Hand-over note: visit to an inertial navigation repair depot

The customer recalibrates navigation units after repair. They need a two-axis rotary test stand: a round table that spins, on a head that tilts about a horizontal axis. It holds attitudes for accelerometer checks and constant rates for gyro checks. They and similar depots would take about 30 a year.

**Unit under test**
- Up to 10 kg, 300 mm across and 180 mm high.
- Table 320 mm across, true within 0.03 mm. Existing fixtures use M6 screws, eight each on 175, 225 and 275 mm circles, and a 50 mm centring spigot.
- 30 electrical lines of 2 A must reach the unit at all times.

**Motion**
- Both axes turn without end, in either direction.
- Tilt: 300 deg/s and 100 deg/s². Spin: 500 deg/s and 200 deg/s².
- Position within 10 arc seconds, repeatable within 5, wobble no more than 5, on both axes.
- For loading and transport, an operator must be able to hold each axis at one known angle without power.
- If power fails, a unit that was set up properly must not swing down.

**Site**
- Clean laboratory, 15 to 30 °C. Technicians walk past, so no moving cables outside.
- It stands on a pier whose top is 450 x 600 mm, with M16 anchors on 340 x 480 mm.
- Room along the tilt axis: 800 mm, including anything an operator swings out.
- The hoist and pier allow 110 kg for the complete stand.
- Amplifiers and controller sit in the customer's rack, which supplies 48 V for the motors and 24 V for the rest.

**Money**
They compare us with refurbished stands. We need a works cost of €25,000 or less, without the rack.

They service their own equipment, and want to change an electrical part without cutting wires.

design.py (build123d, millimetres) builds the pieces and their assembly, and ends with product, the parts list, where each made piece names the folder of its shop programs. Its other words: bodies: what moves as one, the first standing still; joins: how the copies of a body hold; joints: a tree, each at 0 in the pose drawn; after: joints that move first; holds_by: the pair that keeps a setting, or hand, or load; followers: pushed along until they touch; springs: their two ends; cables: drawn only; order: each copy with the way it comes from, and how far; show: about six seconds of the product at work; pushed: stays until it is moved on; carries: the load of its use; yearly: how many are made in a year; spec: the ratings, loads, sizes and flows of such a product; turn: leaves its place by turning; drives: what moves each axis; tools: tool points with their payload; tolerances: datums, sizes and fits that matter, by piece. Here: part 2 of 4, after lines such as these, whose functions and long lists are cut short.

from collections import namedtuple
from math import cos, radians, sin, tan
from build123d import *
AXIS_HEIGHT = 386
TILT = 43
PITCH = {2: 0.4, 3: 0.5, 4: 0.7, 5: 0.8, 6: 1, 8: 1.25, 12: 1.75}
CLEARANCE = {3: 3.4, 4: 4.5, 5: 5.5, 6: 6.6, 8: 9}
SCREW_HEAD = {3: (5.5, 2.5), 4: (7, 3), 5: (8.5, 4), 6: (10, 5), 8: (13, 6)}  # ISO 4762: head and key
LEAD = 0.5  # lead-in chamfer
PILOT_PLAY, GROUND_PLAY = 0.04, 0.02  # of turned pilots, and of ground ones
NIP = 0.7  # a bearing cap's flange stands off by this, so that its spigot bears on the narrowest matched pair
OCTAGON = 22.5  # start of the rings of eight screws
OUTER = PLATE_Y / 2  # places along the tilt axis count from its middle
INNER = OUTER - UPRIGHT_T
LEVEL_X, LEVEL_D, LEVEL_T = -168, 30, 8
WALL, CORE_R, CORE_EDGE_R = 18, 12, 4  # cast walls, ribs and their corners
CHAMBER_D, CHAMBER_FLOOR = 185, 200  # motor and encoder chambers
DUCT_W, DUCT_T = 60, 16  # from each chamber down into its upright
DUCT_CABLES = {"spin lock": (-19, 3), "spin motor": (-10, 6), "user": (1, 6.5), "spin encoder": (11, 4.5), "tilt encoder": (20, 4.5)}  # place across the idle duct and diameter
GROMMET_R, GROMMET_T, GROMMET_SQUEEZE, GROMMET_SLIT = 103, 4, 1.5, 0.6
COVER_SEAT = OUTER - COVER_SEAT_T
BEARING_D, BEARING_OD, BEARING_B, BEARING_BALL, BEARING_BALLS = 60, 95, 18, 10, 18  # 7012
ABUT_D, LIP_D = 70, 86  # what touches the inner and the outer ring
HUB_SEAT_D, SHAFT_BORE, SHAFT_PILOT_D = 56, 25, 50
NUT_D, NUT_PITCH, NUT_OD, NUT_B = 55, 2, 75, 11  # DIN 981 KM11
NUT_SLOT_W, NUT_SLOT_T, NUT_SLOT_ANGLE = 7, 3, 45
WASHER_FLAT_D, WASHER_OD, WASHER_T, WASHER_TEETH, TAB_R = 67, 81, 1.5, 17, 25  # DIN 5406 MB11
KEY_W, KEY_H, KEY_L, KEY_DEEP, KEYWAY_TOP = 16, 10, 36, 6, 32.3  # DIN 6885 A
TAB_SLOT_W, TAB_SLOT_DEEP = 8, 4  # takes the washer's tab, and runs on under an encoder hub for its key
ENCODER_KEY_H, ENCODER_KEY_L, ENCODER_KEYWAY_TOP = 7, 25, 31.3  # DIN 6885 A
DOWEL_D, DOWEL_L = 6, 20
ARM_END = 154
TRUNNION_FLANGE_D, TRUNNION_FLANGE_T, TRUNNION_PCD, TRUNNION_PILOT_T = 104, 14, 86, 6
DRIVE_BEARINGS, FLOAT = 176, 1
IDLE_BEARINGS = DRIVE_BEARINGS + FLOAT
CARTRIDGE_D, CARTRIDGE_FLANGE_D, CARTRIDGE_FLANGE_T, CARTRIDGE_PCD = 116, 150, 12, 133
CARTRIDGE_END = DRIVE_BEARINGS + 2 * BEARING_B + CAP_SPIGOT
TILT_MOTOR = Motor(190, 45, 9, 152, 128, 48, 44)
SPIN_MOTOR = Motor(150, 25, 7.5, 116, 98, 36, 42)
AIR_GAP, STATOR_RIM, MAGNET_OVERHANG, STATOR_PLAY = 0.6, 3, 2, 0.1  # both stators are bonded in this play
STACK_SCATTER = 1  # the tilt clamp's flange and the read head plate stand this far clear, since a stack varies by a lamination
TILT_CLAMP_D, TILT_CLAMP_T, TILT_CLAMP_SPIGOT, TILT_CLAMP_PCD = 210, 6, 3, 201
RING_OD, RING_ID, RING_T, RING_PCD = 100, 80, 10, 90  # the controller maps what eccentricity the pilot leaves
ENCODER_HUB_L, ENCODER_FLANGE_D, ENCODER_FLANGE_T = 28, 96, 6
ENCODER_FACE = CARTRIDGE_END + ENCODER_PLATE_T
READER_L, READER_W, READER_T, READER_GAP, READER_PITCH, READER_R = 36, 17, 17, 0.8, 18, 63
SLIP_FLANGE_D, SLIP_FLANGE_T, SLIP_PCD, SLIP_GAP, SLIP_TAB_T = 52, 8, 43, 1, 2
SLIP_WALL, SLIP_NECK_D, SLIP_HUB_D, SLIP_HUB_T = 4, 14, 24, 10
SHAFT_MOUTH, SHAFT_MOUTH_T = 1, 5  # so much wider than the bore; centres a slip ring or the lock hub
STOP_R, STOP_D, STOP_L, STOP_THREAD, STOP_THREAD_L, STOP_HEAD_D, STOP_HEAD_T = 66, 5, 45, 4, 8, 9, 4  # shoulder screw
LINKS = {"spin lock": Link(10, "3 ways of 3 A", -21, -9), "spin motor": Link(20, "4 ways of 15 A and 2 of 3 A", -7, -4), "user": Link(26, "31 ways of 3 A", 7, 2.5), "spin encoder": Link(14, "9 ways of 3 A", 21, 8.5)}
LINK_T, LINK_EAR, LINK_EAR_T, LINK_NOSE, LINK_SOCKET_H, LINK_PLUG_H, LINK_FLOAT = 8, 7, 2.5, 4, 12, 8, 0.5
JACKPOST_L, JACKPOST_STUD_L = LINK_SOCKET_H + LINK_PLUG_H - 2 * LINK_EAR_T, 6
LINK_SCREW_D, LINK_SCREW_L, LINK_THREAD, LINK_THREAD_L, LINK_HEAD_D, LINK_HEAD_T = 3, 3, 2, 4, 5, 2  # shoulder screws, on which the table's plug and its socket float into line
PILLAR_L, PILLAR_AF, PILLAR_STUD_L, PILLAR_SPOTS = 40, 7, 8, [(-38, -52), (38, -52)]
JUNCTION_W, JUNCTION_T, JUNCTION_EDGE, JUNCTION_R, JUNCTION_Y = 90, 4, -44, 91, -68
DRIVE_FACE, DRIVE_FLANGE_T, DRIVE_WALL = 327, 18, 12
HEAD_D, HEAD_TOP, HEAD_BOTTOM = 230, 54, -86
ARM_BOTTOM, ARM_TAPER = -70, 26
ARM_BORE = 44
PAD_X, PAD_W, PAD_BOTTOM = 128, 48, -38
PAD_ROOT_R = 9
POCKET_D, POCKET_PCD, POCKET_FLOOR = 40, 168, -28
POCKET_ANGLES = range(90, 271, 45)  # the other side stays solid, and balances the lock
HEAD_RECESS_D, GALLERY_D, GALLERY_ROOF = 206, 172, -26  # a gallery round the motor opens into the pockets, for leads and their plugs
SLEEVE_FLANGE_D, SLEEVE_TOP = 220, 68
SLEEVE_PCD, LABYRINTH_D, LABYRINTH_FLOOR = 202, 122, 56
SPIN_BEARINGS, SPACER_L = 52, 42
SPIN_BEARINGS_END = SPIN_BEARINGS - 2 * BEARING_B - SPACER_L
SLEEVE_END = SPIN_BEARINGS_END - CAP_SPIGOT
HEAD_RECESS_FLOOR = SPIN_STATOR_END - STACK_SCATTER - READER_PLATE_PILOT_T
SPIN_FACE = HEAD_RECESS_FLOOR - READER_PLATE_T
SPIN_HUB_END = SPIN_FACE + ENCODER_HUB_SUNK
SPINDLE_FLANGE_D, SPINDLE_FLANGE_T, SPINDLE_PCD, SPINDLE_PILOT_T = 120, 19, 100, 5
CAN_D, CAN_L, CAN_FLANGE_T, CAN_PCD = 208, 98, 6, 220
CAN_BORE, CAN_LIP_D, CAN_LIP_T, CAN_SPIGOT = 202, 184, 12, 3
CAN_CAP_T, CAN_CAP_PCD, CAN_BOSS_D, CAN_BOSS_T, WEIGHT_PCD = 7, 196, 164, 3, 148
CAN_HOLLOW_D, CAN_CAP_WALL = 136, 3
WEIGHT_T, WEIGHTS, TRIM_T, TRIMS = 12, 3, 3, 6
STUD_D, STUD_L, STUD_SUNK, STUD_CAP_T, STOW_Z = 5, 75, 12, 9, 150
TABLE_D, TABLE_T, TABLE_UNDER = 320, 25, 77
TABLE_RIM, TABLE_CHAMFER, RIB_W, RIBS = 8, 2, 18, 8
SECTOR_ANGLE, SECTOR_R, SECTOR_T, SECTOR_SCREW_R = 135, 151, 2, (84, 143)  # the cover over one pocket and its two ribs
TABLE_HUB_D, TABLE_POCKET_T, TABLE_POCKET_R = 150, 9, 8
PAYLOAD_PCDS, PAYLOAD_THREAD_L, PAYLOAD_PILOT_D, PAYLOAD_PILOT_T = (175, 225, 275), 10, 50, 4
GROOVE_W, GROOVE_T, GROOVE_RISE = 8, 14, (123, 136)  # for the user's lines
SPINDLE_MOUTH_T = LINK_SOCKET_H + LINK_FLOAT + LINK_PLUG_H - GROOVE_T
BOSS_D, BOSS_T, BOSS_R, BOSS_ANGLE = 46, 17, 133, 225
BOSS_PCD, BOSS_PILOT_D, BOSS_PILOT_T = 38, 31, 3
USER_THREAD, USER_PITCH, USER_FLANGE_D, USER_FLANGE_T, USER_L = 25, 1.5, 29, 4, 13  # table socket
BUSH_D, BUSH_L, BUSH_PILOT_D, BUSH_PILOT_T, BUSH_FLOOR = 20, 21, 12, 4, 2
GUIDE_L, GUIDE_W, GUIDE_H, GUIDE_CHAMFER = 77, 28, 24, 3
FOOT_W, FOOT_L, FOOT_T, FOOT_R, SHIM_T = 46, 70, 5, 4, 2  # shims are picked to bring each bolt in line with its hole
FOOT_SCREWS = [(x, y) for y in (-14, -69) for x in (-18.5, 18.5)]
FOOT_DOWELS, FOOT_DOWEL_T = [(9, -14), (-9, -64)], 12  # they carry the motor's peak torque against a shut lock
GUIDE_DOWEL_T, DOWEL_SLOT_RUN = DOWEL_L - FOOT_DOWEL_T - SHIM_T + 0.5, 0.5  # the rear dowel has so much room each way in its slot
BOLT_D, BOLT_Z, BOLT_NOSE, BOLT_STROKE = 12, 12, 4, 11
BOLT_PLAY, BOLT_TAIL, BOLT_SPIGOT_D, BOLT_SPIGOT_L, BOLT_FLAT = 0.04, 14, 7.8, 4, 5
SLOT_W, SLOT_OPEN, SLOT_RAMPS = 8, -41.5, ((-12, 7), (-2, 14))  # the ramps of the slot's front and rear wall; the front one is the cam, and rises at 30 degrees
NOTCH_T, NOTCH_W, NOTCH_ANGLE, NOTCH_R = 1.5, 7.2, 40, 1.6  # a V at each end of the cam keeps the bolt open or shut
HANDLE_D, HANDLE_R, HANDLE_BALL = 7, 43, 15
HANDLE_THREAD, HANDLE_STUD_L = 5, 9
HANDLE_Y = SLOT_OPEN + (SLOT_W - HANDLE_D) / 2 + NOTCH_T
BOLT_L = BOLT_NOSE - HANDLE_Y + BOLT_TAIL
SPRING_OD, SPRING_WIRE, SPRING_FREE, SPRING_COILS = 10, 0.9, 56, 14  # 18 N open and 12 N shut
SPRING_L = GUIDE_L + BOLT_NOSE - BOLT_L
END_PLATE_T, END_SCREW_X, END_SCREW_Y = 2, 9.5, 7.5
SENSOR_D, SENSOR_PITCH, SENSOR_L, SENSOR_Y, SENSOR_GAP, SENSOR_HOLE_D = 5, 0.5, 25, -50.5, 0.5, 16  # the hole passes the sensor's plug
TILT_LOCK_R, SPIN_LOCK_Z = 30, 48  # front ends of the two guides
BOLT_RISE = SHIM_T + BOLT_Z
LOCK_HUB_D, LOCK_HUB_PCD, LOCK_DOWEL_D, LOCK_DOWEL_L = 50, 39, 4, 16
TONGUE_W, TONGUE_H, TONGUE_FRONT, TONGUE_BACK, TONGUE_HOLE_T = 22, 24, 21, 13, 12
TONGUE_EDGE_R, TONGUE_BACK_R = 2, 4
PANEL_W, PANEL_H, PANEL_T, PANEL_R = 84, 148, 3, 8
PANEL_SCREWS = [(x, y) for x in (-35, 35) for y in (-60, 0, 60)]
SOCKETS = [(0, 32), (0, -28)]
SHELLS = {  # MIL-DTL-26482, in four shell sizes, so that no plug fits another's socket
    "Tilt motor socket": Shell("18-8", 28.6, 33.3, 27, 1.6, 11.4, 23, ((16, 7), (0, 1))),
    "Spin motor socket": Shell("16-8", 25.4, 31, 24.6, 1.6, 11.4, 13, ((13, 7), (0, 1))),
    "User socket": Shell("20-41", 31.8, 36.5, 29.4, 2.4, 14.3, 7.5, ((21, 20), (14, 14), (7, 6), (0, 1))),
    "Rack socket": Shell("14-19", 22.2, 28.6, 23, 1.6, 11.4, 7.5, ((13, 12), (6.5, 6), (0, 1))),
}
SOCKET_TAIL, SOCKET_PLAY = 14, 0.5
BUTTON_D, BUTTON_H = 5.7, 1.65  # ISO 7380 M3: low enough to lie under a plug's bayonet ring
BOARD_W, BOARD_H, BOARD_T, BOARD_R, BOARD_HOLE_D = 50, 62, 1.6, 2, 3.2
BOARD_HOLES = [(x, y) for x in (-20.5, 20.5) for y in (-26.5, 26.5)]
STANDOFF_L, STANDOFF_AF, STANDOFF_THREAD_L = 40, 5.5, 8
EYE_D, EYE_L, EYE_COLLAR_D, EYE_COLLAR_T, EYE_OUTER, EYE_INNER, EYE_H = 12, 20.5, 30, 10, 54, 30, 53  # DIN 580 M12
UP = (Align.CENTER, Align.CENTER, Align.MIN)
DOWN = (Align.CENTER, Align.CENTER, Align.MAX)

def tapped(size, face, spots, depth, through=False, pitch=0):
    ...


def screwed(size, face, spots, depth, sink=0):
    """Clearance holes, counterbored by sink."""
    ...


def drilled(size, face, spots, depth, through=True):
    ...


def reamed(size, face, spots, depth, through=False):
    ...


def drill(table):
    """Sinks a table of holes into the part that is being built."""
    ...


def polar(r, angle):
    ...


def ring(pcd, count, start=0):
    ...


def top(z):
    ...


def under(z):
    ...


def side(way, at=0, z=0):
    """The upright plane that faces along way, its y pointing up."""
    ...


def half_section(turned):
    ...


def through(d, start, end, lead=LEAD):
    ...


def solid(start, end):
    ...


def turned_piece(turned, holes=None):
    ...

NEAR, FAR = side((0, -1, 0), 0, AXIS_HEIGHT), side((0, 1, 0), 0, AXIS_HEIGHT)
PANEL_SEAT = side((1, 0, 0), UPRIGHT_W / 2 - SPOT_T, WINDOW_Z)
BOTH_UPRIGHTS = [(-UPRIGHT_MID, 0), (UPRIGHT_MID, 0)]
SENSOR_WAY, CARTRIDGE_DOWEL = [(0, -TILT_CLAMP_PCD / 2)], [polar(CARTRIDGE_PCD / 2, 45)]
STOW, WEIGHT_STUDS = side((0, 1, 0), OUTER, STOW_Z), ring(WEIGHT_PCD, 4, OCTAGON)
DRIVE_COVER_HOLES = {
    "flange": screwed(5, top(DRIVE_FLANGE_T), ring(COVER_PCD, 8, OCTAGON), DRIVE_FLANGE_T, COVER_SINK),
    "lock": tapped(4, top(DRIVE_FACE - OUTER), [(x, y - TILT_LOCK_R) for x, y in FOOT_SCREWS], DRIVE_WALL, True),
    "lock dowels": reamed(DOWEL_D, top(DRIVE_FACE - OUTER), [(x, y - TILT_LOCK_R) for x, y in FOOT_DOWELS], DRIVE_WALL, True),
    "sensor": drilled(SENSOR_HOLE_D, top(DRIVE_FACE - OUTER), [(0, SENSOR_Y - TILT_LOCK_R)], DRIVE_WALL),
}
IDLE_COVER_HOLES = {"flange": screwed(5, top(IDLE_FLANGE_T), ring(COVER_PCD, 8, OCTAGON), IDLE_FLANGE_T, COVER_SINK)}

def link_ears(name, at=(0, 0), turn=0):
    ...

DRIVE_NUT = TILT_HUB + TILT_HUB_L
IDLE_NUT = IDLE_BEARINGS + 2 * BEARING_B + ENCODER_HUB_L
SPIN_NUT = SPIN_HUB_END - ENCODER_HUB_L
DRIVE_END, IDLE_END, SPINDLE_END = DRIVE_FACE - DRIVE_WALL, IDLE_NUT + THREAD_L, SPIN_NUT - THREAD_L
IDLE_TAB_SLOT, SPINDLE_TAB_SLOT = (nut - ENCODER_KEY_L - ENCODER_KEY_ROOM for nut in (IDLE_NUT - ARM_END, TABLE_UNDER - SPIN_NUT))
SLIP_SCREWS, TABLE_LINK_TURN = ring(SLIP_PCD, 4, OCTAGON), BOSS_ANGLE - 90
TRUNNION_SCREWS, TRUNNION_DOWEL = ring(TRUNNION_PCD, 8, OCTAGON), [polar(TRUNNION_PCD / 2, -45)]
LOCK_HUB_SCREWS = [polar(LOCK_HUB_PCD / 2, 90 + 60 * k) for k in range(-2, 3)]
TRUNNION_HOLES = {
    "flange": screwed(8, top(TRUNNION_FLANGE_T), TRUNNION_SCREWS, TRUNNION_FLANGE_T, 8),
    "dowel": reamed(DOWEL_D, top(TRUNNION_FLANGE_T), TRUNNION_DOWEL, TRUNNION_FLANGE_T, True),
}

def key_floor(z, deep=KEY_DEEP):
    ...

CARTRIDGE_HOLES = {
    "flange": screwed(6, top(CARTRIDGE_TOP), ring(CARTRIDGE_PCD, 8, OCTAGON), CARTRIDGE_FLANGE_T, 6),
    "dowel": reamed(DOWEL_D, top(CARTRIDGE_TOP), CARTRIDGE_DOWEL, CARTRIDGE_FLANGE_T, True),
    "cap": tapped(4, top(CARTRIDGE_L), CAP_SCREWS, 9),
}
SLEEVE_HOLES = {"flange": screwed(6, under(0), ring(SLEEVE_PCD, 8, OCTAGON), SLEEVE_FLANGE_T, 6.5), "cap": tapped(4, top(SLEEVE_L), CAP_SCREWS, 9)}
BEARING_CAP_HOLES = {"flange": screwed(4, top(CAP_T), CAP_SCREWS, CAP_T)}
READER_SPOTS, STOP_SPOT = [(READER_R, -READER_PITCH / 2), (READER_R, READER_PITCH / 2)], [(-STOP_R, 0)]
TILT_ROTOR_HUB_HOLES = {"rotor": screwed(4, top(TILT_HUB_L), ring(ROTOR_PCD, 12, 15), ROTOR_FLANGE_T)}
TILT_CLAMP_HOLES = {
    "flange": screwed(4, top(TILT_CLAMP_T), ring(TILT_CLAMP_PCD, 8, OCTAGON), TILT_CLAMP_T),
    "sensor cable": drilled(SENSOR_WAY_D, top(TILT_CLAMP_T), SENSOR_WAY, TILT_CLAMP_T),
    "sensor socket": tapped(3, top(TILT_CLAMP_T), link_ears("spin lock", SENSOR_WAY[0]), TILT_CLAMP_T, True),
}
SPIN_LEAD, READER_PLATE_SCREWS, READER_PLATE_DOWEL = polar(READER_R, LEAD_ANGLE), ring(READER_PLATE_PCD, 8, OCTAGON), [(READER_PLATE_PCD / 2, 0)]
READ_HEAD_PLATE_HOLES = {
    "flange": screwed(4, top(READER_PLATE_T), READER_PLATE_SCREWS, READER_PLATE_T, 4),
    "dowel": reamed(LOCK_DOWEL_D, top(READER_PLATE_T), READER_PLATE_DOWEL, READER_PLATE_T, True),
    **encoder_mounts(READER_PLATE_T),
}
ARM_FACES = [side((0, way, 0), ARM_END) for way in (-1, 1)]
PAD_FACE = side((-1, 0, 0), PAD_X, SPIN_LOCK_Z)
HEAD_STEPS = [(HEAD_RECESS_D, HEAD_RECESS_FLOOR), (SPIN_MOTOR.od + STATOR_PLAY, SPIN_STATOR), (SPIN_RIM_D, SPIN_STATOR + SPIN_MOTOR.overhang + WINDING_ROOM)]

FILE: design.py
HEAD_HOLES = {
    "sleeve": tapped(6, top(HEAD_TOP), ring(SLEEVE_PCD, 8, OCTAGON), 14),
    "can": tapped(5, under(HEAD_BOTTOM), ring(CAN_PCD, 8, OCTAGON), 12),
    "read head plate": tapped(4, under(HEAD_RECESS_FLOOR), READER_PLATE_SCREWS, 12),
    "plate dowel": reamed(LOCK_DOWEL_D, under(HEAD_RECESS_FLOOR), READER_PLATE_DOWEL, LOCK_DOWEL_L / 2),
    "drive trunnion": tapped(8, ARM_FACES[0], TRUNNION_SCREWS, 16),
    "drive dowel": reamed(DOWEL_D, ARM_FACES[0], TRUNNION_DOWEL, DOWEL_L / 2),
    "idle trunnion": tapped(8, ARM_FACES[1], TRUNNION_SCREWS, 16),
    "idle dowel": reamed(DOWEL_D, ARM_FACES[1], TRUNNION_DOWEL, DOWEL_L / 2),
    "lock": tapped(4, PAD_FACE, FOOT_SCREWS, 11),
    "lock dowels": reamed(DOWEL_D, PAD_FACE, FOOT_DOWELS, FOOT_DOWEL_T),
    "sensor": drilled(SENSOR_HOLE_D, PAD_FACE, [(0, SENSOR_Y)], PAD_X - (POCKET_PCD + POCKET_D) / 2 + 3),
}


def head_plan(pad, arm=ARM_END):
    """The barrel with both arms, whose flanks run out on it; and the lock's pad."""
    x, y = polar(HEAD_D / 2, ARM_TAPER)
    end = x - (arm - y) * tan(radians(ARM_TAPER))
    with BuildSketch() as plan:
        with BuildLine():
            for way in (-1, 1):
                CenterArc((0, 0), HEAD_D / 2, 90 - 90 * way - ARM_TAPER, 2 * ARM_TAPER)
                Polyline((-x, way * y), (-end, way * arm), (end, way * arm), (x, way * y))
        make_face()
        if pad:
            Rectangle(PAD_X, PAD_W, align=(Align.MAX, Align.CENTER))
            fillet([v for v in plan.vertices() if abs(abs(v.Y) - PAD_W / 2) < 0.01 and -PAD_X + 1 < v.X < 0], PAD_ROOT_R)
    return plan.sketch


def make_head_housing():
    with BuildPart() as head:
        for pad, start, end in ((False, ARM_BOTTOM, PAD_BOTTOM), (True, PAD_BOTTOM, HEAD_TOP)):
            extrude(top(start) * head_plan(pad), end - start, dir=(0, 0, 1))
        with Locations(top(HEAD_BOTTOM)):
            Cylinder(HEAD_D / 2, ARM_BOTTOM - HEAD_BOTTOM, align=UP)
            for d, floor in (*HEAD_STEPS, (CARTRIDGE_D, HEAD_TOP)):
                Cylinder(d / 2, floor - HEAD_BOTTOM, align=UP, mode=Mode.SUBTRACT)
        revolve(half_section((through(HEAD_RECESS_D, HEAD_BOTTOM, GALLERY_ROOF, 0), through(GALLERY_D, HEAD_BOTTOM, GALLERY_ROOF, 0))), Axis.Z, mode=Mode.SUBTRACT)
        with Locations(*((*polar(POCKET_PCD / 2, angle), POCKET_FLOOR) for angle in POCKET_ANGLES)):
            Cylinder(POCKET_D / 2, HEAD_TOP - POCKET_FLOOR, align=UP, mode=Mode.SUBTRACT)
        with Locations(*ARM_FACES):
            Cylinder(SHAFT_PILOT_D / 2, TRUNNION_PILOT_T + 1, align=DOWN, mode=Mode.SUBTRACT)
            Cylinder(ARM_BORE / 2, ARM_END - POCKET_PCD / 2, align=DOWN, mode=Mode.SUBTRACT)
        mouths = [(CARTRIDGE_D, top(HEAD_TOP)), (HEAD_RECESS_D, under(HEAD_BOTTOM)), (SPIN_MOTOR.od + STATOR_PLAY, under(HEAD_RECESS_FLOOR)), *((SHAFT_PILOT_D, face) for face in ARM_FACES)]
        for d, face in mouths:
            with Locations(face):
                Cone(d / 2 - LEAD, d / 2 + LEAD, 2 * LEAD, align=DOWN, mode=Mode.SUBTRACT)
        drill(HEAD_HOLES)
    return head.part


CAN = ([(HEAD_RECESS_D - 0.2, -CAN_SPIGOT, LEAD), (HEAD_RECESS_D - 0.2, 0), *through(HEAD_D, 0, CAN_FLANGE_T), (CAN_D, CAN_FLANGE_T), (CAN_D, CAN_L, LEAD)],
       [(CAN_BORE, -CAN_SPIGOT, LEAD), (CAN_BORE, CAN_L - CAN_LIP_T), *through(CAN_LIP_D, CAN_L - CAN_LIP_T, CAN_L)])
CAN_HOLES = {"flange": screwed(5, under(0), ring(CAN_PCD, 8, OCTAGON), CAN_FLANGE_T), "cap": tapped(4, top(CAN_L), ring(CAN_CAP_PCD, 8, OCTAGON), 8)}
CAN_CAP_H = CAN_CAP_T + CAN_BOSS_T
CAN_CAP = ([(CAN_LIP_D - 0.2, -CAN_SPIGOT, LEAD), (CAN_LIP_D - 0.2, 0), *through(CAN_D, 0, CAN_CAP_T), (CAN_BOSS_D, CAN_CAP_T), (CAN_BOSS_D, CAN_CAP_H, LEAD)],
           [(CAN_HOLLOW_D, -CAN_SPIGOT, LEAD), (CAN_HOLLOW_D, CAN_CAP_H - CAN_CAP_WALL, -2), *solid(CAN_CAP_H - CAN_CAP_WALL, CAN_CAP_H)])
CAN_CAP_HOLES = {"rim": screwed(4, top(CAN_CAP_T), ring(CAN_CAP_PCD, 8, OCTAGON), CAN_CAP_T, 4), "trim set": tapped(STUD_D, top(CAN_CAP_H), WEIGHT_STUDS, STUD_CAP_T)}


def weight_holes(thick):
    return {"studs": screwed(STUD_D, top(thick), WEIGHT_STUDS, thick)}


def weight(thick):
    with BuildPart() as disc:
        Cylinder(CAN_BOSS_D / 2, thick, align=UP)
        drill(weight_holes(thick))
    return disc.part


def make_can():
    return turned_piece(CAN, CAN_HOLES)


def make_can_cap():
    return turned_piece(CAN_CAP, CAN_CAP_HOLES)


def make_balance_weight():
    return weight(WEIGHT_T)


def make_trim_disc():
    return weight(TRIM_T)


# ================================================================ table
BOSS_AT, BUSH_AT = polar(BOSS_R, BOSS_ANGLE), (PAD_X + BOLT_RISE, 0)
BOSS_SCREWS = ring(BOSS_PCD, 4)
SECTOR_RIBS = (SECTOR_ANGLE, SECTOR_ANGLE + 360 / RIBS)
SECTOR_SCREWS = [polar(r, -angle) for r in SECTOR_SCREW_R for angle in SECTOR_RIBS]  # seen from below
TABLE_HOLES = {
    "spindle": screwed(6, top(TABLE_T), ring(SPINDLE_PCD, 8, OCTAGON), TABLE_T, 7),
    "payload": tapped(6, top(TABLE_T), [spot for pcd in PAYLOAD_PCDS for spot in ring(pcd, RIBS, OCTAGON)], PAYLOAD_THREAD_L),
    "socket boss": screwed(3, top(TABLE_T), [(BOSS_AT[0] + x, BOSS_AT[1] + y) for x, y in BOSS_SCREWS], TABLE_T - TABLE_POCKET_T),
    "dowel": reamed(DOWEL_D, under(0), [(SPINDLE_PCD / 2, 0)], DOWEL_L / 2 + 1),
    "lock bush": tapped(6, under(BUSH_PILOT_T + 0.5), [BUSH_AT], 12),
    "cover": tapped(3, under(0), SECTOR_SCREWS, 6),
    "plug": tapped(LINK_THREAD, under(GROOVE_T), link_ears("user", turn=-TABLE_LINK_TURN), LINK_THREAD_L + 1),
}
TABLE_COVER_HOLES = {"ribs": screwed(3, top(SECTOR_T), SECTOR_SCREWS, SECTOR_T)}


def table_pockets():
    with BuildSketch() as pockets:
        Circle(TABLE_D / 2 - TABLE_RIM)
        Circle(TABLE_HUB_D / 2, mode=Mode.SUBTRACT)
        with PolarLocations(0, RIBS // 2, angular_range=180):
            Rectangle(TABLE_D, RIB_W, mode=Mode.SUBTRACT)
        fillet(pockets.vertices(), TABLE_POCKET_R)
    return pockets.sketch


TABLE_RECESSES = [(SHAFT_PILOT_D, under(0), (0, 0), GROOVE_T), (BUSH_PILOT_D, under(0), BUSH_AT, BUSH_PILOT_T + 0.5),
                  (PAYLOAD_PILOT_D, top(TABLE_T), (0, 0), PAYLOAD_PILOT_T), (BOSS_PILOT_D, top(TABLE_T), BOSS_AT, BOSS_PILOT_T + 0.5)]


def make_table():
    with BuildPart() as table:
        Cylinder(TABLE_D / 2, TABLE_T, align=UP)
        chamfer(table.edges().filter_by(GeomType.CIRCLE), TABLE_CHAMFER)
        extrude(table_pockets(), TABLE_POCKET_T, dir=(0, 0, 1), mode=Mode.SUBTRACT)
        for start, depth in ((0, GROOVE_T), (GROOVE_RISE[0], TABLE_T)):
            with BuildSketch():
                SlotCenterPoint(polar((start + GROOVE_RISE[1]) / 2, BOSS_ANGLE), polar(GROOVE_RISE[1], BOSS_ANGLE), GROOVE_W)
            extrude(amount=depth, mode=Mode.SUBTRACT)
        for d, face, at, depth in TABLE_RECESSES:
            with Locations(face * Pos(*at)):
                Cylinder(d / 2, depth, align=DOWN, mode=Mode.SUBTRACT)
                Cone(d / 2 - LEAD, d / 2 + LEAD, 2 * LEAD, align=DOWN, mode=Mode.SUBTRACT)
        drill(TABLE_HOLES)
    return table.part


def make_table_cover():
    with BuildPart() as cover:
        with BuildSketch() as plan:
            Polygon((0, 0), *(polar(TABLE_D, -angle) for angle in reversed(SECTOR_RIBS)), align=None)
            offset(amount=RIB_W / 2)
            Circle(SECTOR_R, mode=Mode.INTERSECT)
            Circle(TABLE_HUB_D / 2, mode=Mode.SUBTRACT)
            fillet(plan.vertices(), SECTOR_T)
        extrude(amount=SECTOR_T)
        drill(TABLE_COVER_HOLES)
    return cover.part


SOCKET_BOSS = ([(BOSS_PILOT_D - 0.1, -BOSS_PILOT_T, LEAD), (BOSS_PILOT_D - 0.1, 0), (BOSS_D, 0, LEAD), (BOSS_D, BOSS_T, 1)],
               [(USER_THREAD, -BOSS_PILOT_T), (USER_THREAD, BOSS_T - USER_FLANGE_T), (USER_FLANGE_D + 1, BOSS_T - USER_FLANGE_T), (USER_FLANGE_D + 1, BOSS_T, LEAD)])
SOCKET_BOSS_HOLES = {"table": tapped(3, under(0), BOSS_SCREWS, 11)}
LOCK_BUSH = ([(BUSH_PILOT_D - PILOT_PLAY, -BUSH_PILOT_T, LEAD), (BUSH_PILOT_D - PILOT_PLAY, 0), *through(BUSH_D, 0, BUSH_L)],
             [(CLEARANCE[6], -BUSH_PILOT_T), (CLEARANCE[6], BUSH_FLOOR), (BOLT_D + 0.1, BUSH_FLOOR), (BOLT_D + 0.1, BUSH_L, 1)])


def make_socket_boss():
    return turned_piece(SOCKET_BOSS, SOCKET_BOSS_HOLES)


def make_lock_bush():
    return turned_piece(LOCK_BUSH)


# ================================================================ locks
LOCK_HUB_PILOT = SHAFT_BORE + SHAFT_MOUTH - PILOT_PLAY
LOCK_HUB = ([(LOCK_HUB_PILOT, 1 - SHAFT_MOUTH_T, LEAD), (LOCK_HUB_PILOT, 0), (LOCK_HUB_D, 0, LEAD), (LOCK_HUB_D, DRIVE_WALL + TONGUE_H)], solid(1 - SHAFT_MOUTH_T, DRIVE_WALL + TONGUE_H))
LOCK_HUB_HOLES = {
    "shaft": screwed(4, top(DRIVE_WALL), LOCK_HUB_SCREWS, DRIVE_WALL, 4.2),
    "dowels": reamed(LOCK_DOWEL_D, top(DRIVE_WALL), ring(LOCK_HUB_PCD, 2), DRIVE_WALL, True),
    "bolt": reamed(BOLT_D + 0.1, side((0, -1, 0), TONGUE_FRONT, DRIVE_WALL + BOLT_RISE), [(0, 0)], TONGUE_HOLE_T),
}


def tongue_plan():
    with BuildSketch() as plan:
        with Locations((0, TONGUE_BACK)):
            Rectangle(TONGUE_W, TONGUE_FRONT + TONGUE_BACK, align=(Align.CENTER, Align.MAX))
        fillet(plan.vertices().group_by(Axis.Y)[-1], TONGUE_BACK_R)
    return plan.sketch


def make_lock_hub():
    with BuildPart() as hub:
        revolve(half_section(LOCK_HUB), Axis.Z)
        split(bisect_by=top(DRIVE_WALL), keep=Keep.BOTTOM)
        extrude(top(DRIVE_WALL) * tongue_plan(), TONGUE_H, dir=(0, 0, 1))
        fillet(hub.edges().group_by(Axis.Z)[-1], TONGUE_EDGE_R)
        drill(LOCK_HUB_HOLES)
    return hub.part


SLOT_FLOOR = BOLT_Z - HANDLE_D / 2
SLOT_PATHS = [[(-FOOT_W / 2, SLOT_OPEN), (start, SLOT_OPEN), (end, SLOT_OPEN + BOLT_STROKE), (FOOT_W / 2, SLOT_OPEN + BOLT_STROKE)] for start, end in SLOT_RAMPS]
NOTCHES = [(side((way, 0, 0), GUIDE_W / 2, BOLT_Z), way, HANDLE_Y + stroke) for way, stroke in ((-1, 0), (1, BOLT_STROKE))]  # open and shut
NOTCH_L = GUIDE_W / 2 - BOLT_FLAT + 0.5
END_SCREWS = [(x * END_SCREW_X, y * END_SCREW_Y) for x in (-1, 1) for y in (-1, 1)]
LOCK_GUIDE_HOLES = {
    "foot": screwed(4, top(FOOT_T), FOOT_SCREWS, FOOT_T),
    "bolt": reamed(BOLT_D, side((0, -1, 0), GUIDE_L, BOLT_Z), [(0, 0)], GUIDE_L, True),
    "end plate": tapped(3, side((0, -1, 0), GUIDE_L, BOLT_Z), END_SCREWS, 5.5),
    "dowels": reamed(DOWEL_D, under(0), [(x, -y) for x, y in FOOT_DOWELS[:1]], GUIDE_DOWEL_T),
    "sensor": tapped(SENSOR_D, under(0), [(0, -SENSOR_Y)], BOLT_Z - BOLT_D / 2 + 0.5, True, SENSOR_PITCH),
}


def foot_plan():
    with BuildSketch() as plan:
        with Locations((0, FOOT_L / 2 - GUIDE_L)):
            RectangleRounded(FOOT_W, FOOT_L, FOOT_R)
    return plan.sketch


def slot_plan():
    """The front wall is the cam; the rear wall leaves the handle room as it swings over."""
    front, rear = SLOT_PATHS
    with BuildSketch() as plan:
        for a, b in ((front[0], rear[1]), (front[1], front[2]), (rear[1], rear[2]), (front[2], rear[3])):
            SlotCenterPoint(((a[0] + b[0]) / 2, (a[1] + b[1]) / 2), b, SLOT_W)
    return plan.sketch


def notch_plan(way, y):
    """The V in which the handle rests at y, seen from one side of the guide; its tail lies in the slot."""
    half = NOTCH_W / 2
    apex = y + HANDLE_D / 2 / cos(radians(NOTCH_ANGLE))
    lip, tail = apex - half * tan(radians(NOTCH_ANGLE)), apex - SLOT_W - 1
    with BuildSketch() as plan:
        Polygon(*((way * a, way * b) for a, b in ((apex, 0), (lip, half), (tail, half), (tail, -half), (lip, -half))), align=None)
        fillet(plan.vertices(), NOTCH_R)
    return plan.sketch


def dowel_slot_plan():
    """The rear dowel's seat points at the front dowel: it holds the guide's angle, whatever their distance."""
    front, rear = map(Vector, FOOT_DOWELS)
    with BuildSketch() as plan:
        SlotCenterPoint(rear, rear + (front - rear).normalized() * DOWEL_SLOT_RUN, DOWEL_D + PILOT_PLAY)
    return plan.sketch


def make_lock_guide():
    notches = [face * notch_plan(way, y) for face, way, y in NOTCHES]
    with BuildPart() as guide:
        Box(GUIDE_W, GUIDE_L, GUIDE_H, align=(Align.CENTER, Align.MAX, Align.MIN))
        chamfer(guide.edges().filter_by(Axis.Y).group_by(Axis.Z)[-1], GUIDE_CHAMFER)
        extrude(foot_plan(), FOOT_T, dir=(0, 0, 1))
        extrude(top(SLOT_FLOOR) * slot_plan(), GUIDE_H, dir=(0, 0, 1), mode=Mode.SUBTRACT)
        for notch in notches:
            extrude(notch, -NOTCH_L, mode=Mode.SUBTRACT)
        extrude(dowel_slot_plan(), GUIDE_DOWEL_T, dir=(0, 0, 1), mode=Mode.SUBTRACT)
        drill(LOCK_GUIDE_HOLES)
    return guide.part


LOCK_SHIM_HOLES = {
    "foot": screwed(4, top(SHIM_T), FOOT_SCREWS, SHIM_T),
    "dowels": drilled(CLEARANCE[DOWEL_D], top(SHIM_T), FOOT_DOWELS, SHIM_T),
    "sensor": drilled(SENSOR_HOLE_D, top(SHIM_T), [(0, SENSOR_Y)], SHIM_T),
}
END_PLATE_HOLES = {"guide": screwed(3, top(END_PLATE_T), END_SCREWS, END_PLATE_T)}


def make_lock_shim():
    with BuildPart() as shim:
        extrude(foot_plan(), SHIM_T, dir=(0, 0, 1))
        drill(LOCK_SHIM_HOLES)
    return shim.part


def make_lock_end_plate():
    with BuildPart() as plate:
        with BuildSketch() as plan:
            Rectangle(GUIDE_W, GUIDE_H)
            chamfer(plan.vertices().group_by(Axis.Y)[-1], GUIDE_CHAMFER)
        extrude(amount=END_PLATE_T)
        drill(END_PLATE_HOLES)
    return plate.part


LOCK_BOLT = ([(BOLT_SPIGOT_D, -BOLT_SPIGOT_L, LEAD), (BOLT_SPIGOT_D, 0), (BOLT_D - BOLT_PLAY, 0, LEAD), (BOLT_D - BOLT_PLAY, BOLT_L, 1.5)], solid(-BOLT_SPIGOT_L, BOLT_L))
HANDLE_SEAT = side((-1, 0, 0), BOLT_FLAT, BOLT_TAIL)
HANDLE_SEAT_W = 8
LOCK_BOLT_HOLES = {"handle": tapped(HANDLE_THREAD, HANDLE_SEAT, [(0, 0)], BOLT_FLAT + BOLT_D / 2, True)}


def make_lock_bolt():
    with BuildPart() as bolt:
        revolve(half_section(LOCK_BOLT), Axis.Z)
        with Locations(HANDLE_SEAT):
            Box(BOLT_D, HANDLE_SEAT_W, BOLT_D, align=UP, mode=Mode.SUBTRACT)
        drill(LOCK_BOLT_HOLES)
    return bolt.part


HANDLE_L, HANDLE_RELIEF_D, HANDLE_RELIEF_W = HANDLE_R - BOLT_FLAT, 3.8, 1.5
LOCK_HANDLE = ([(HANDLE_THREAD, -HANDLE_STUD_L, LEAD), (HANDLE_THREAD, -HANDLE_RELIEF_W), (HANDLE_RELIEF_D, -HANDLE_RELIEF_W), (HANDLE_RELIEF_D, 0), (HANDLE_D, 0), (HANDLE_D, HANDLE_L)], solid(-HANDLE_STUD_L, HANDLE_L))


def make_lock_handle():
    with BuildPart() as handle:
        revolve(half_section(LOCK_HANDLE), Axis.Z)
        with Locations((0, 0, HANDLE_L)):
            Sphere(HANDLE_BALL / 2)
    return handle.part


def make_lock_spring():
    return turned_piece((through(SPRING_OD, 0, SPRING_L, 0), through(SPRING_OD - 2 * SPRING_WIRE, 0, SPRING_L, 0)))


# ================================================================ panels and board
EARTH_AT, BOARD_AT = (0, 2), (0, -25)
POWER_SOCKETS, SIGNAL_SOCKETS = list(SHELLS)[:2], list(SHELLS)[2:]


def socket_screws(name):
    return [(x * SHELLS[name].pitch / 2, y * SHELLS[name].pitch / 2) for x in (-1, 1) for y in (-1, 1)]


def panel_holes(sockets):
    return {"yoke": screwed(4, top(PANEL_T), PANEL_SCREWS, PANEL_T),
            **{name: drilled(SHELLS[name].d + SOCKET_PLAY, top(PANEL_T), [at], PANEL_T) for name, at in zip(sockets, SOCKETS)},
            "socket screws": tapped(3, top(PANEL_T), [(a + x, b + y) for name, (a, b) in zip(sockets, SOCKETS) for x, y in socket_screws(name)], PANEL_T, True)}


POWER_PANEL_HOLES = {**panel_holes(POWER_SOCKETS), "earth": screwed(5, top(PANEL_T), [EARTH_AT], PANEL_T)}
SIGNAL_PANEL_HOLES = {**panel_holes(SIGNAL_SOCKETS), "standoffs": screwed(3, top(PANEL_T), [(BOARD_AT[0] + x, BOARD_AT[1] + y) for x, y in BOARD_HOLES], PANEL_T)}


def panel(holes):
    with BuildPart() as plate:
        with BuildSketch():
            RectangleRounded(PANEL_W, PANEL_H, PANEL_R)
        extrude(amount=PANEL_T)
        drill(holes)
    return plate.part


def make_power_panel():
    return panel(POWER_PANEL_HOLES)


def make_signal_panel():
    return panel(SIGNAL_PANEL_HOLES)


def make_interface_board():
    with BuildPart() as board:
        with BuildSketch():
            RectangleRounded(BOARD_W, BOARD_H, BOARD_R)
            with Locations(*BOARD_HOLES):
                Circle(BOARD_HOLE_D / 2, mode=Mode.SUBTRACT)
        extrude(amount=BOARD_T)
    return board.part


def make_duct_grommet():
    """Grips the cables under the idle chamber, and keeps dust from the encoder. It is slit, and goes round them once they are laid."""
    with BuildPart() as grommet:
        with BuildSketch():
            RectangleRounded(DUCT_W + 2 * GROMMET_SQUEEZE, DUCT_T + 2 * GROMMET_SQUEEZE, CORE_EDGE_R + GROMMET_SQUEEZE)
            for x, d in DUCT_CABLES.values():
                with Locations((x, 0)):
                    Circle(d / 2, mode=Mode.SUBTRACT)
                    Rectangle(GROMMET_SLIT, DUCT_T, align=(Align.CENTER, Align.MIN), mode=Mode.SUBTRACT)
        extrude(amount=GROMMET_T)
    return grommet.part


# ================================================================ bought parts
def make_screw(size, length):
    head, key = SCREW_HEAD[size]
    with BuildPart() as screw:
        revolve(half_section(([(size, -length, 0.1 * size), (size, 0), (head, 0), (head, size, 0.1 * size)], solid(-length, size))), Axis.Z)
        with BuildSketch(top(size)):
            RegularPolygon(key / 2, 6, major_radius=False)
        extrude(amount=-0.55 * size, mode=Mode.SUBTRACT)
    return screw.part


def make_button_screw():
    with BuildPart() as screw:
        with BuildSketch(Plane.XZ):
            with BuildLine():
                Polyline((1.15, BUTTON_H), (0, BUTTON_H), (0, -6), (1.15, -6), (1.5, -5.65), (1.5, 0), (BUTTON_D / 2, 0), (BUTTON_D / 2, 0.25))
                RadiusArc((BUTTON_D / 2, 0.25), (1.15, BUTTON_H), -3)
            make_face()
        revolve(axis=Axis.Z)
        with BuildSketch(top(BUTTON_H)):
            RegularPolygon(1, 6, major_radius=False)
        extrude(amount=-1, mode=Mode.SUBTRACT)
    return screw.part


def make_stud():
    return turned_piece(([(STUD_D, -STUD_L, 0.6), (STUD_D, 0)], solid(-STUD_L, 0)))


def shoulder_screw(d, length, size, thread_l, head_d, head_t, key, key_t):
    end = length + head_t
    with BuildPart() as screw:
        revolve(half_section(([(size, -thread_l, size / 8), (size, 0), (d, 0), (d, length), (head_d, length), (head_d, end, size / 8)], solid(-thread_l, end))), Axis.Z)
        with BuildSketch(top(end)):
            RegularPolygon(key / 2, 6, major_radius=False)
        extrude(amount=-key_t, mode=Mode.SUBTRACT)
    return screw.part


def make_stop_screw():
    return shoulder_screw(STOP_D, STOP_L, STOP_THREAD, STOP_THREAD_L, STOP_HEAD_D, STOP_HEAD_T, key=2.5, key_t=2.5)


def make_link_screw():
    return shoulder_screw(LINK_SCREW_D, LINK_SCREW_L, LINK_THREAD, LINK_THREAD_L, LINK_HEAD_D, LINK_HEAD_T, key=2, key_t=1.2)


def make_dowel(d, length):
    return turned_piece((through(d, 0, length, 0.1 * d), solid(0, length)))

def make_key(width, height, length):
    with BuildPart() as key:
        with BuildSketch():
            SlotOverall(length, width)
        extrude(amount=height)
        chamfer(key.edges().filter_by(Plane.XY), 0.3)
    return key.part


def make_locknut():
    with BuildPart() as nut:
        revolve(half_section(([(ABUT_D - 3, 0), (NUT_OD, 2.5), (NUT_OD, NUT_B, LEAD)], through(NUT_D, 0, NUT_B, 0))), Axis.Z)
        with PolarLocations(NUT_OD / 2, 4, NUT_SLOT_ANGLE):
            Box(2 * NUT_SLOT_T, NUT_SLOT_W, NUT_B, align=UP, mode=Mode.SUBTRACT)
    return nut.part


def make_tab_washer():
    """Its inner tab lies in the shaft's slot, and one tooth is bent into a slot of the nut."""
    bore, flat, tip, bent = NUT_D / 2 + 0.1, WASHER_FLAT_D / 2, WASHER_OD / 2, NUT_OD / 2 - NUT_SLOT_T + 0.1
    rise = (tip - flat) * tan(radians(25))
    with BuildPart() as washer:
        with BuildSketch(Plane.XZ):
            Polygon((bore, 0), (flat, 0), (tip, rise), (tip, rise + WASHER_T), (flat, WASHER_T), (bore, WASHER_T), align=None)
        revolve(axis=Axis.Z)
        with PolarLocations(tip, WASHER_TEETH, NUT_SLOT_ANGLE + 180 / WASHER_TEETH):
            Box(2 * (tip - flat) - 1, NUT_SLOT_W - 1, NUT_B, align=UP, mode=Mode.SUBTRACT)
        with PolarLocations(bent, 1, NUT_SLOT_ANGLE):
            Box(tip - flat, 2 * NUT_SLOT_W, NUT_B, align=(Align.MIN, Align.CENTER, Align.MIN), mode=Mode.SUBTRACT)
            Box(WASHER_T, NUT_SLOT_W - 0.5, tip - flat, align=(Align.MIN, Align.CENTER, Align.MIN))
        with Locations((TAB_R, 0)):
            Box(flat - TAB_R - 1, TAB_SLOT_W - 0.2, WASHER_T, align=(Align.MIN, Align.CENTER, Align.MIN))
    return washer.part


def make_trim_nut():
    with BuildPart() as nut:
        add(make_earth_nut())
        with Locations(top(4.7)):
            Cone(3.75, 3.2, 1.5, align=UP)  # the nylon insert's collar
            Cylinder(STUD_D / 2, 1.5, align=UP, mode=Mode.SUBTRACT)
    return nut.part


def make_earth_nut():
    with BuildPart() as nut:
        with BuildSketch():
            RegularPolygon(4, 6, major_radius=False)
            Circle(2.5, mode=Mode.SUBTRACT)
        extrude(amount=4.7)
    return nut.part


def make_earth_washer():
    return turned_piece((through(10, 0, 1, 0), through(5.3, 0, 1, 0)))


def make_standoff():
    with BuildPart() as standoff:
        with BuildSketch():
            RegularPolygon(STANDOFF_AF / 2, 6, major_radius=False)
        extrude(amount=STANDOFF_L)
        with Locations(top(STANDOFF_L), under(0)):
            Cylinder(1.5, STANDOFF_THREAD_L, align=DOWN, mode=Mode.SUBTRACT)
    return standoff.part


def make_pillar(size, across, length, stud):
    with BuildPart() as pillar:
        with BuildSketch():
            RegularPolygon(across / 2, 6, major_radius=False, rotation=30)
        extrude(amount=length)
        Cylinder(size / 2, stud, align=DOWN)
        with Locations(top(length)):
            Cylinder(size / 2, STANDOFF_THREAD_L, align=DOWN, mode=Mode.SUBTRACT)
    return pillar.part


def link_shell(name, play):
    with BuildSketch() as shell:
        Trapezoid(LINKS[name].width - 2 - play, LINK_T - 2.5 - play, 80)
        fillet(shell.vertices(), 1)
    return shell.sketch


def link_body(name, height, ears):
    with BuildPart() as body:
        Box(LINKS[name].width, LINK_T, height, align=UP)
        with BuildSketch(top(ears)):
            SlotCenterToCenter(LINKS[name].width + LINK_EAR, LINK_EAR)
            with Locations(*link_ears(name)):
                Circle(CLEARANCE[3] / 2, mode=Mode.SUBTRACT)
        extrude(amount=LINK_EAR_T)
    return body.part


def make_link_socket(name):
    body, shell = link_body(name, LINK_SOCKET_H, 0), link_shell(name, 0)
    with BuildPart() as socket:
        add(body)
        extrude(top(LINK_SOCKET_H) * shell, LINK_NOSE + LINK_FLOAT, dir=(0, 0, -1), mode=Mode.SUBTRACT)
    return socket.part


def make_link_plug(name):
    body, shell = link_body(name, LINK_PLUG_H, LINK_PLUG_H - LINK_EAR_T), link_shell(name, 0.1)
    with BuildPart() as plug:
        add(body)
        extrude(shell, LINK_NOSE, dir=(0, 0, -1))
        chamfer(plug.edges().group_by(Axis.Z)[0], LEAD)
    return plug.part


def make_eye_bolt():
    wire = (EYE_OUTER - EYE_INNER) / 2
    with BuildPart() as bolt:
        Cylinder(EYE_D / 2, EYE_L, align=DOWN)
        chamfer(bolt.faces().sort_by(Axis.Z)[0].edges(), PITCH[EYE_D] * 0.6)
        Cylinder(EYE_COLLAR_D / 2, 0.45 * EYE_COLLAR_T, align=UP)
        with Locations((0, 0, 0.45 * EYE_COLLAR_T)):
            Cone(0.49 * EYE_COLLAR_D, 0.28 * wire, 0.55 * EYE_COLLAR_T, align=UP)
        with Locations(Location((0, 0, EYE_H - EYE_OUTER / 2), (90, 0, 0))):
            Torus(EYE_OUTER / 2 - wire / 2, wire / 2)
    return bolt.part


def make_level_case():
    return turned_piece((through(LEVEL_D, 0, LEVEL_T), [(0, 0), (0, 2), (LEVEL_D - 7, 2), (LEVEL_D - 7, LEVEL_T)]))


def make_level_vial():
    with BuildPart() as vial:
        Cylinder((LEVEL_D - 7) / 2, LEVEL_T - 2.5, align=UP)
        with BuildSketch(top(LEVEL_T - 2.5)):  # the ring that the bubble is read by
            Circle(4.5)
            Circle(3.8, mode=Mode.SUBTRACT)
        extrude(amount=-0.3, mode=Mode.SUBTRACT)
    return vial.part


BALL_PCD = (BEARING_D + BEARING_OD) / 2


def bearing_ring(bore, outer, relieved):
    """A ring with its raceway; the side that takes no thrust has its shoulder ground away."""
    with BuildPart() as race:
        with BuildSketch(Plane.XZ):
            with Locations(((bore + outer) / 4, BEARING_B / 2)):
                Rectangle((outer - bore) / 2, BEARING_B)
            chamfer(vertices(), 0.6)
            with Locations((BALL_PCD / 2, BEARING_B / 2)):
                Circle(BEARING_BALL / 2 + 0.04, mode=Mode.SUBTRACT)
                if relieved:
                    Rectangle(0.85 * BEARING_BALL, BEARING_B / 2, align=(Align.CENTER, Align.MIN), mode=Mode.SUBTRACT)
        revolve(axis=Axis.Z)
    return race.part


def make_bearing_outer():
    return bearing_ring(BALL_PCD + 0.6 * BEARING_BALL, BEARING_OD, True)


def make_bearing_inner():
    return bearing_ring(BEARING_D, BALL_PCD - 0.6 * BEARING_BALL, False)


def make_bearing_balls():
    with BuildPart() as balls:
        revolve(half_section((through(BALL_PCD + 3, BEARING_B / 2 - 2, BEARING_B / 2 + 2, 0), through(BALL_PCD - 3, BEARING_B / 2 - 2, BEARING_B / 2 + 2, 0))), Axis.Z)
        with Locations((0, 0, BEARING_B / 2)), PolarLocations(BALL_PCD / 2, BEARING_BALLS, 10):
            Sphere(BEARING_BALL / 2)
    return balls.part


def make_stator(motor):
    with BuildPart() as stack:
        Cylinder(motor.od / 2, motor.stack, align=UP)
        Cylinder(motor.gap_d / 2, motor.stack, align=UP, mode=Mode.SUBTRACT)
        with PolarLocations(motor.gap_d / 2, motor.slots):
            Box(2.4, 1.2, motor.stack, align=UP, mode=Mode.SUBTRACT)  # slot mouths
    return stack.part


def make_windings(motor):
    outer, inner = motor.od - 2 * STATOR_RIM - 1, motor.gap_d + 3
    with BuildPart() as windings:
        for start, end in ((-motor.overhang, 0), (motor.stack, motor.stack + motor.overhang)):
            revolve(half_section((through(outer, start, end, 2), through(inner, start, end, 2))), Axis.Z)
        with Locations((0, 0, -motor.overhang), (0, 0, motor.stack + motor.overhang)), PolarLocations((outer + inner) / 4, motor.slots, 180 / motor.slots):
            Box((outer - inner) / 2 + 2, 1.5, motor.overhang, mode=Mode.SUBTRACT)  # between the coils
    return windings.part


def rotor_length(motor):
    return motor.stack + 2 * MAGNET_OVERHANG


TILT_ROTOR_HOLES = {"hub": tapped(4, top(rotor_length(TILT_MOTOR)), TILT_ROTOR_HUB_HOLES["rotor"].spots, 9)}


def make_rotor(motor, holes):
    with BuildPart() as rotor:
        Cylinder(motor.gap_d / 2 - AIR_GAP, rotor_length(motor), align=UP)
        Cylinder(motor.bore / 2, rotor_length(motor), align=UP, mode=Mode.SUBTRACT)
        with PolarLocations(motor.gap_d / 2 - AIR_GAP, motor.poles):
            Box(6, 1, rotor_length(motor), align=UP, mode=Mode.SUBTRACT)  # between the magnets
        drill(holes)
    return rotor.part


ENCODER_RING_HOLES = {"hub": screwed(3, top(RING_T), ring(RING_PCD, 6), RING_T, 3)}
READ_HEAD_HOLES = {"plate": screwed(3, top(READER_T), READER_SPOTS, READER_T, 3)}


def make_encoder_ring():
    return turned_piece((through(RING_OD, 0, RING_T), through(RING_ID, 0, RING_T)), ENCODER_RING_HOLES)


def make_read_head():
    with BuildPart() as head:
        with Locations((RING_OD / 2 + READER_GAP, 0, 0)):
            Box(READER_W, READER_L, READER_T, align=(Align.MIN, Align.CENTER, Align.MIN))
        fillet(head.edges().filter_by(Axis.Z), 2)
        with Locations(side((0, -1, 0), READER_L / 2, READER_T / 2) * Pos(READER_R, 0)):
            Cylinder(3.5, 5, align=UP)  # the cable's sleeve
        drill(READ_HEAD_HOLES)
    return head.part


SLIP_BODY = SLIP_FLANGE_T + SLIP_GAP
SLIP_ROTOR_HOLES = {"shaft": screwed(3, top(SLIP_FLANGE_T), SLIP_SCREWS, SLIP_FLANGE_T, 3)}


def slip_drum(capsule, play):
    """The drum of contact rings, and its neck through the flange."""
    drum, end = capsule.d - 2 * SLIP_WALL + 2 * play, SLIP_FLANGE_T - SLIP_WALL + play
    return [(drum, SLIP_WALL - capsule.length - play), (drum, end), (SLIP_NECK_D + 2 * play, end)]


def make_slip_rotor(capsule):
    """The case with the brushes turns with its shaft; its leads leave at the inner end."""
    pilot, drum = capsule.d + 1 + SHAFT_MOUTH - PILOT_PLAY, slip_drum(capsule, 0.05)
    outside = [(capsule.d, -capsule.length, LEAD), (capsule.d, 1 - SHAFT_MOUTH_T), (pilot, 1 - SHAFT_MOUTH_T, LEAD), (pilot, 0), *through(SLIP_FLANGE_D, 0, SLIP_FLANGE_T)]
    return turned_piece((outside, [*solid(-capsule.length, drum[0][1]), *drum, (drum[-1][0], SLIP_FLANGE_T)]), SLIP_ROTOR_HOLES)


def make_slip_stator(capsule):
    drum = slip_drum(capsule, 0)
    with BuildPart() as stem:
        revolve(half_section(([*drum, (SLIP_NECK_D, SLIP_BODY), *through(SLIP_HUB_D, SLIP_BODY, SLIP_BODY + SLIP_HUB_T)], solid(drum[0][1], SLIP_BODY + SLIP_HUB_T))), Axis.Z)
        with BuildSketch(top(SLIP_BODY + 1)):  # the forked tab that keeps it from turning
            Rectangle(STOP_R, 8, align=(Align.MAX, Align.CENTER))
            with Locations((-STOP_R, 0)):
                RectangleRounded(16, 14, 3)
            with Locations((-STOP_R - 4, 0)):
                SlotCenterToCenter(12, STOP_D + 0.1, mode=Mode.SUBTRACT)
        extrude(amount=SLIP_TAB_T)
    return stem.part


def make_lock_sensor():
    return turned_piece((through(SENSOR_D, -SENSOR_L, 0, 0.3), solid(-SENSOR_L, 0)))


def contact_spots(rings):
    return [spot for pcd, count in rings for spot in ring(pcd, count, 90 + 180 / count)]


def make_panel_socket(name):
    shell = SHELLS[name]
    front, floor = shell.flange_t + shell.front, shell.flange_t + 2
    with BuildPart() as socket:
        revolve(half_section((through(shell.d, -SOCKET_TAIL, front), [(0, -SOCKET_TAIL), (0, floor), (shell.d - 4, floor), (shell.d - 4, front)])), Axis.Z)
        with BuildSketch():
            RectangleRounded(shell.flange, shell.flange, 3)
            with Locations(*socket_screws(name)):
                Circle(1.6, mode=Mode.SUBTRACT)
        extrude(amount=shell.flange_t)
        with Locations((0, shell.d / 2 - 2, floor)):
            Box(3, 2, front - floor, align=UP, mode=Mode.SUBTRACT)  # keyway
        with Locations(*((x, y, floor) for x, y in contact_spots(shell.rings))):
            Cylinder({23: 1.2, 13: 0.8, 7.5: 0.5}[shell.amps], 6, align=UP)
    return socket.part


def make_table_socket():
    with BuildPart() as socket:
        revolve(half_section(([(USER_THREAD, USER_FLANGE_T - USER_L, 1), (USER_THREAD, 0), (USER_FLANGE_D, 0), (USER_FLANGE_D, USER_FLANGE_T, LEAD)],
                              [(0, USER_FLANGE_T - USER_L), (0, -4), (21, -4), (21, USER_FLANGE_T)])), Axis.Z)
        with Locations((0, 10.5, -4)):
            Box(3, 2, 4 + USER_FLANGE_T, align=UP, mode=Mode.SUBTRACT)  # keyway
        with Locations(*((x, y, -4) for x, y in contact_spots(((17, 16), (11, 10), (5, 6))))):
            Hole(0.55, 5)
    return socket.part


# ================================================================ places
FLIP = Rot(180, 0, 0)
HEAD = Pos(0, 0, AXIS_HEIGHT) * Rot(0, TILT, 0)
DRIVE_AXIS, IDLE_AXIS = (HEAD * side((0, way, 0)).location for way in (-1, 1))  # these turn with the head


def near(u):
    return NEAR.offset(u).location


def far(u):
    return FAR.offset(u).location


def drive(u):
    return DRIVE_AXIS * Pos(0, 0, u)


def idle(u):
    return IDLE_AXIS * Pos(0, 0, u)


def hanging(s):
    """On the spindle's axis, with z pointing into the can."""
    return HEAD * Pos(0, 0, s) * FLIP


def key_seat(z, deep=KEY_DEEP):
    return key_floor(z, deep).location * Rot(0, 0, 90)


def seats(place, holes, sunk=None):
    """Where the heads of the screws in these holes bear."""
    return [place * holes.face.location * Pos(x, y, -(holes.sink if sunk is None else sunk)) for x, y in holes.spots]


TABLE = HEAD * Pos(0, 0, TABLE_UNDER)
BOSS = TABLE * Pos(*BOSS_AT, TABLE_T)
BUSH = TABLE * Pos(*BUSH_AT) * FLIP
CAN_END = hanging(HEAD_BOTTOM - CAN_L)
SHIMS = [near(DRIVE_FACE) * Pos(0, -TILT_LOCK_R), HEAD * PAD_FACE.location]
LOCK_DOWELS = [shim * Pos(x, y, -FOOT_DOWEL_T) for shim in SHIMS for x, y in FOOT_DOWELS]
CARTRIDGE_DOWELS = [end(CHAMBER_FLOOR - DOWEL_L / 2) * Pos(*CARTRIDGE_DOWEL[0]) for end in (near, far)]
GUIDES = [shim * Pos(0, 0, SHIM_T) for shim in SHIMS]
BOLTS = [guide * Pos(0, BOLT_NOSE - BOLT_L, BOLT_Z) * Rot(-90, 0, 0) for guide in GUIDES]
END_PLATES = [guide * LOCK_GUIDE_HOLES["bolt"].face.location for guide in GUIDES]
SENSORS = [guide * Pos(0, SENSOR_Y, BOLT_Z - BOLT_D / 2 - SENSOR_GAP) for guide in GUIDES]
BEARING_CAPS, TILT_CLAMP_AT = [near(CARTRIDGE_END + NIP), hanging(SLEEVE_END - NIP)], near(COVER_SEAT + STACK_SCATTER)
ENCODER_FACES = [far(ENCODER_FACE), hanging(SPIN_FACE)]
NUT_SEATS = [drive(DRIVE_NUT), idle(IDLE_NUT), hanging(SPIN_NUT)]
ENCODER_KEYS = [shaft * key_seat(slot + ENCODER_KEY_L / 2, TAB_SLOT_DEEP) for shaft, slot in ((idle(ARM_END), IDLE_TAB_SLOT), (hanging(TABLE_UNDER), SPINDLE_TAB_SLOT))]
ENCODER_HUBS = [idle(IDLE_NUT - ENCODER_HUB_L), hanging(SPIN_HUB_END)]
PANELS = [PANEL_SEAT.location * Pos(*at) for at in BOTH_UPRIGHTS]
PANEL_SOCKETS = dict(zip(SHELLS, (place * Pos(*at, PANEL_T) for place in PANELS for at in SOCKETS)))
EARTH = PANELS[0] * Pos(*EARTH_AT)
BOARD = PANELS[1] * Pos(*BOARD_AT, -STANDOFF_L) * FLIP
JUNCTIONS = [face * Pos(0, 0, PILLAR_L) for face in ENCODER_FACES]  # behind the idle cover, and in the can
TABLE_SOCKET = TABLE * Pos(0, 0, -SPINDLE_MOUTH_T) * Rot(0, 0, TABLE_LINK_TURN)  # the table's plug enters it as the table is lowered on its dowel and pilot
TABLE_PLUG = TABLE_SOCKET * Pos(0, 0, LINK_SOCKET_H + LINK_FLOAT)
LINK_SCREWS = [[back * Pos(*ear) for ear in link_ears("user")] for back in (TABLE_SOCKET, TABLE_PLUG * Pos(0, 0, LINK_PLUG_H) * FLIP)]
LOCK_SOCKET = TILT_CLAMP_AT * Pos(*SENSOR_WAY[0], TILT_CLAMP_T)
LINK_SOCKETS = {name: [plate * Pos(link.place, JUNCTION_Y, JUNCTION_T) * Rot(0, 0, 90) for plate in JUNCTIONS] for name, link in LINKS.items()}
LINK_SOCKETS["spin lock"].append(LOCK_SOCKET)
LINK_PLUGS = {name: [place * Pos(0, 0, LINK_SOCKET_H) for place in places] for name, places in LINK_SOCKETS.items()}
JACKPOSTS = [[places[k] * Pos(*ear, LINK_EAR_T) for name, places in LINK_SOCKETS.items() if k < len(places) for ear in link_ears(name)] for k in range(3)]
JACK_SCREWS = [[post * Pos(0, 0, JACKPOST_L + LINK_EAR_T) for post in posts] for posts in JACKPOSTS]
TRIM_START = WEIGHTS * WEIGHT_T
BEARINGS = [  # three pairs, each back to back
    near(DRIVE_BEARINGS + BEARING_B) * FLIP, near(DRIVE_BEARINGS + BEARING_B), far(IDLE_BEARINGS + BEARING_B) * FLIP, far(IDLE_BEARINGS + BEARING_B),
    hanging(SPIN_BEARINGS - BEARING_B) * FLIP, hanging(SPIN_BEARINGS_END + BEARING_B)]

# Each group of screws: size, length, the body that it belongs to, and its seats. Screws, pillars, lock handles and lock sensors go in with medium threadlocker.
SCREWS = {
    "drive trunnion": (8, 20, "head", seats(drive(ARM_END), TRUNNION_HOLES["flange"])),
    "idle trunnion": (8, 20, "head", seats(idle(ARM_END), TRUNNION_HOLES["flange"])),
    "drive cartridge": (6, 16, "yoke", seats(near(INNER), CARTRIDGE_HOLES["flange"])),
    "idle cartridge": (6, 16, "yoke", seats(far(INNER), CARTRIDGE_HOLES["flange"])),
    "lock bush": (6, 16, "table", [BUSH * Pos(0, 0, BUSH_FLOOR)]),
    "sleeve": (6, 20, "head", seats(hanging(SLEEVE_TOP), SLEEVE_HOLES["flange"])),
    "table": (6, 30, "table", seats(TABLE, TABLE_HOLES["spindle"])),
    "drive cover": (5, 25, "yoke", seats(near(OUTER), DRIVE_COVER_HOLES["flange"])),
    "idle cover": (5, 20, "yoke", seats(far(OUTER), IDLE_COVER_HOLES["flange"])),
    "earth": (5, 16, "yoke", [EARTH * FLIP]),
    "can": (5, 16, "head", [hanging(HEAD_BOTTOM) * Pos(x, y, CAN_FLANGE_T) for x, y in CAN_HOLES["flange"].spots]),
    "read head plate": (4, 20, "head", seats(hanging(HEAD_RECESS_FLOOR), READ_HEAD_PLATE_HOLES["flange"])),
    "tilt clamp": (4, 16, "yoke", seats(TILT_CLAMP_AT, TILT_CLAMP_HOLES["flange"])),
    "lock hub": (4, 16, "head", seats(drive(DRIVE_END), LOCK_HUB_HOLES["shaft"])),
    "tilt lock": (4, 16, "yoke", seats(GUIDES[0], LOCK_GUIDE_HOLES["foot"])),
    "spin lock": (4, 16, "head", seats(GUIDES[1], LOCK_GUIDE_HOLES["foot"])),
    "drive cap": (4, 12, "yoke", seats(BEARING_CAPS[0], BEARING_CAP_HOLES["flange"])),
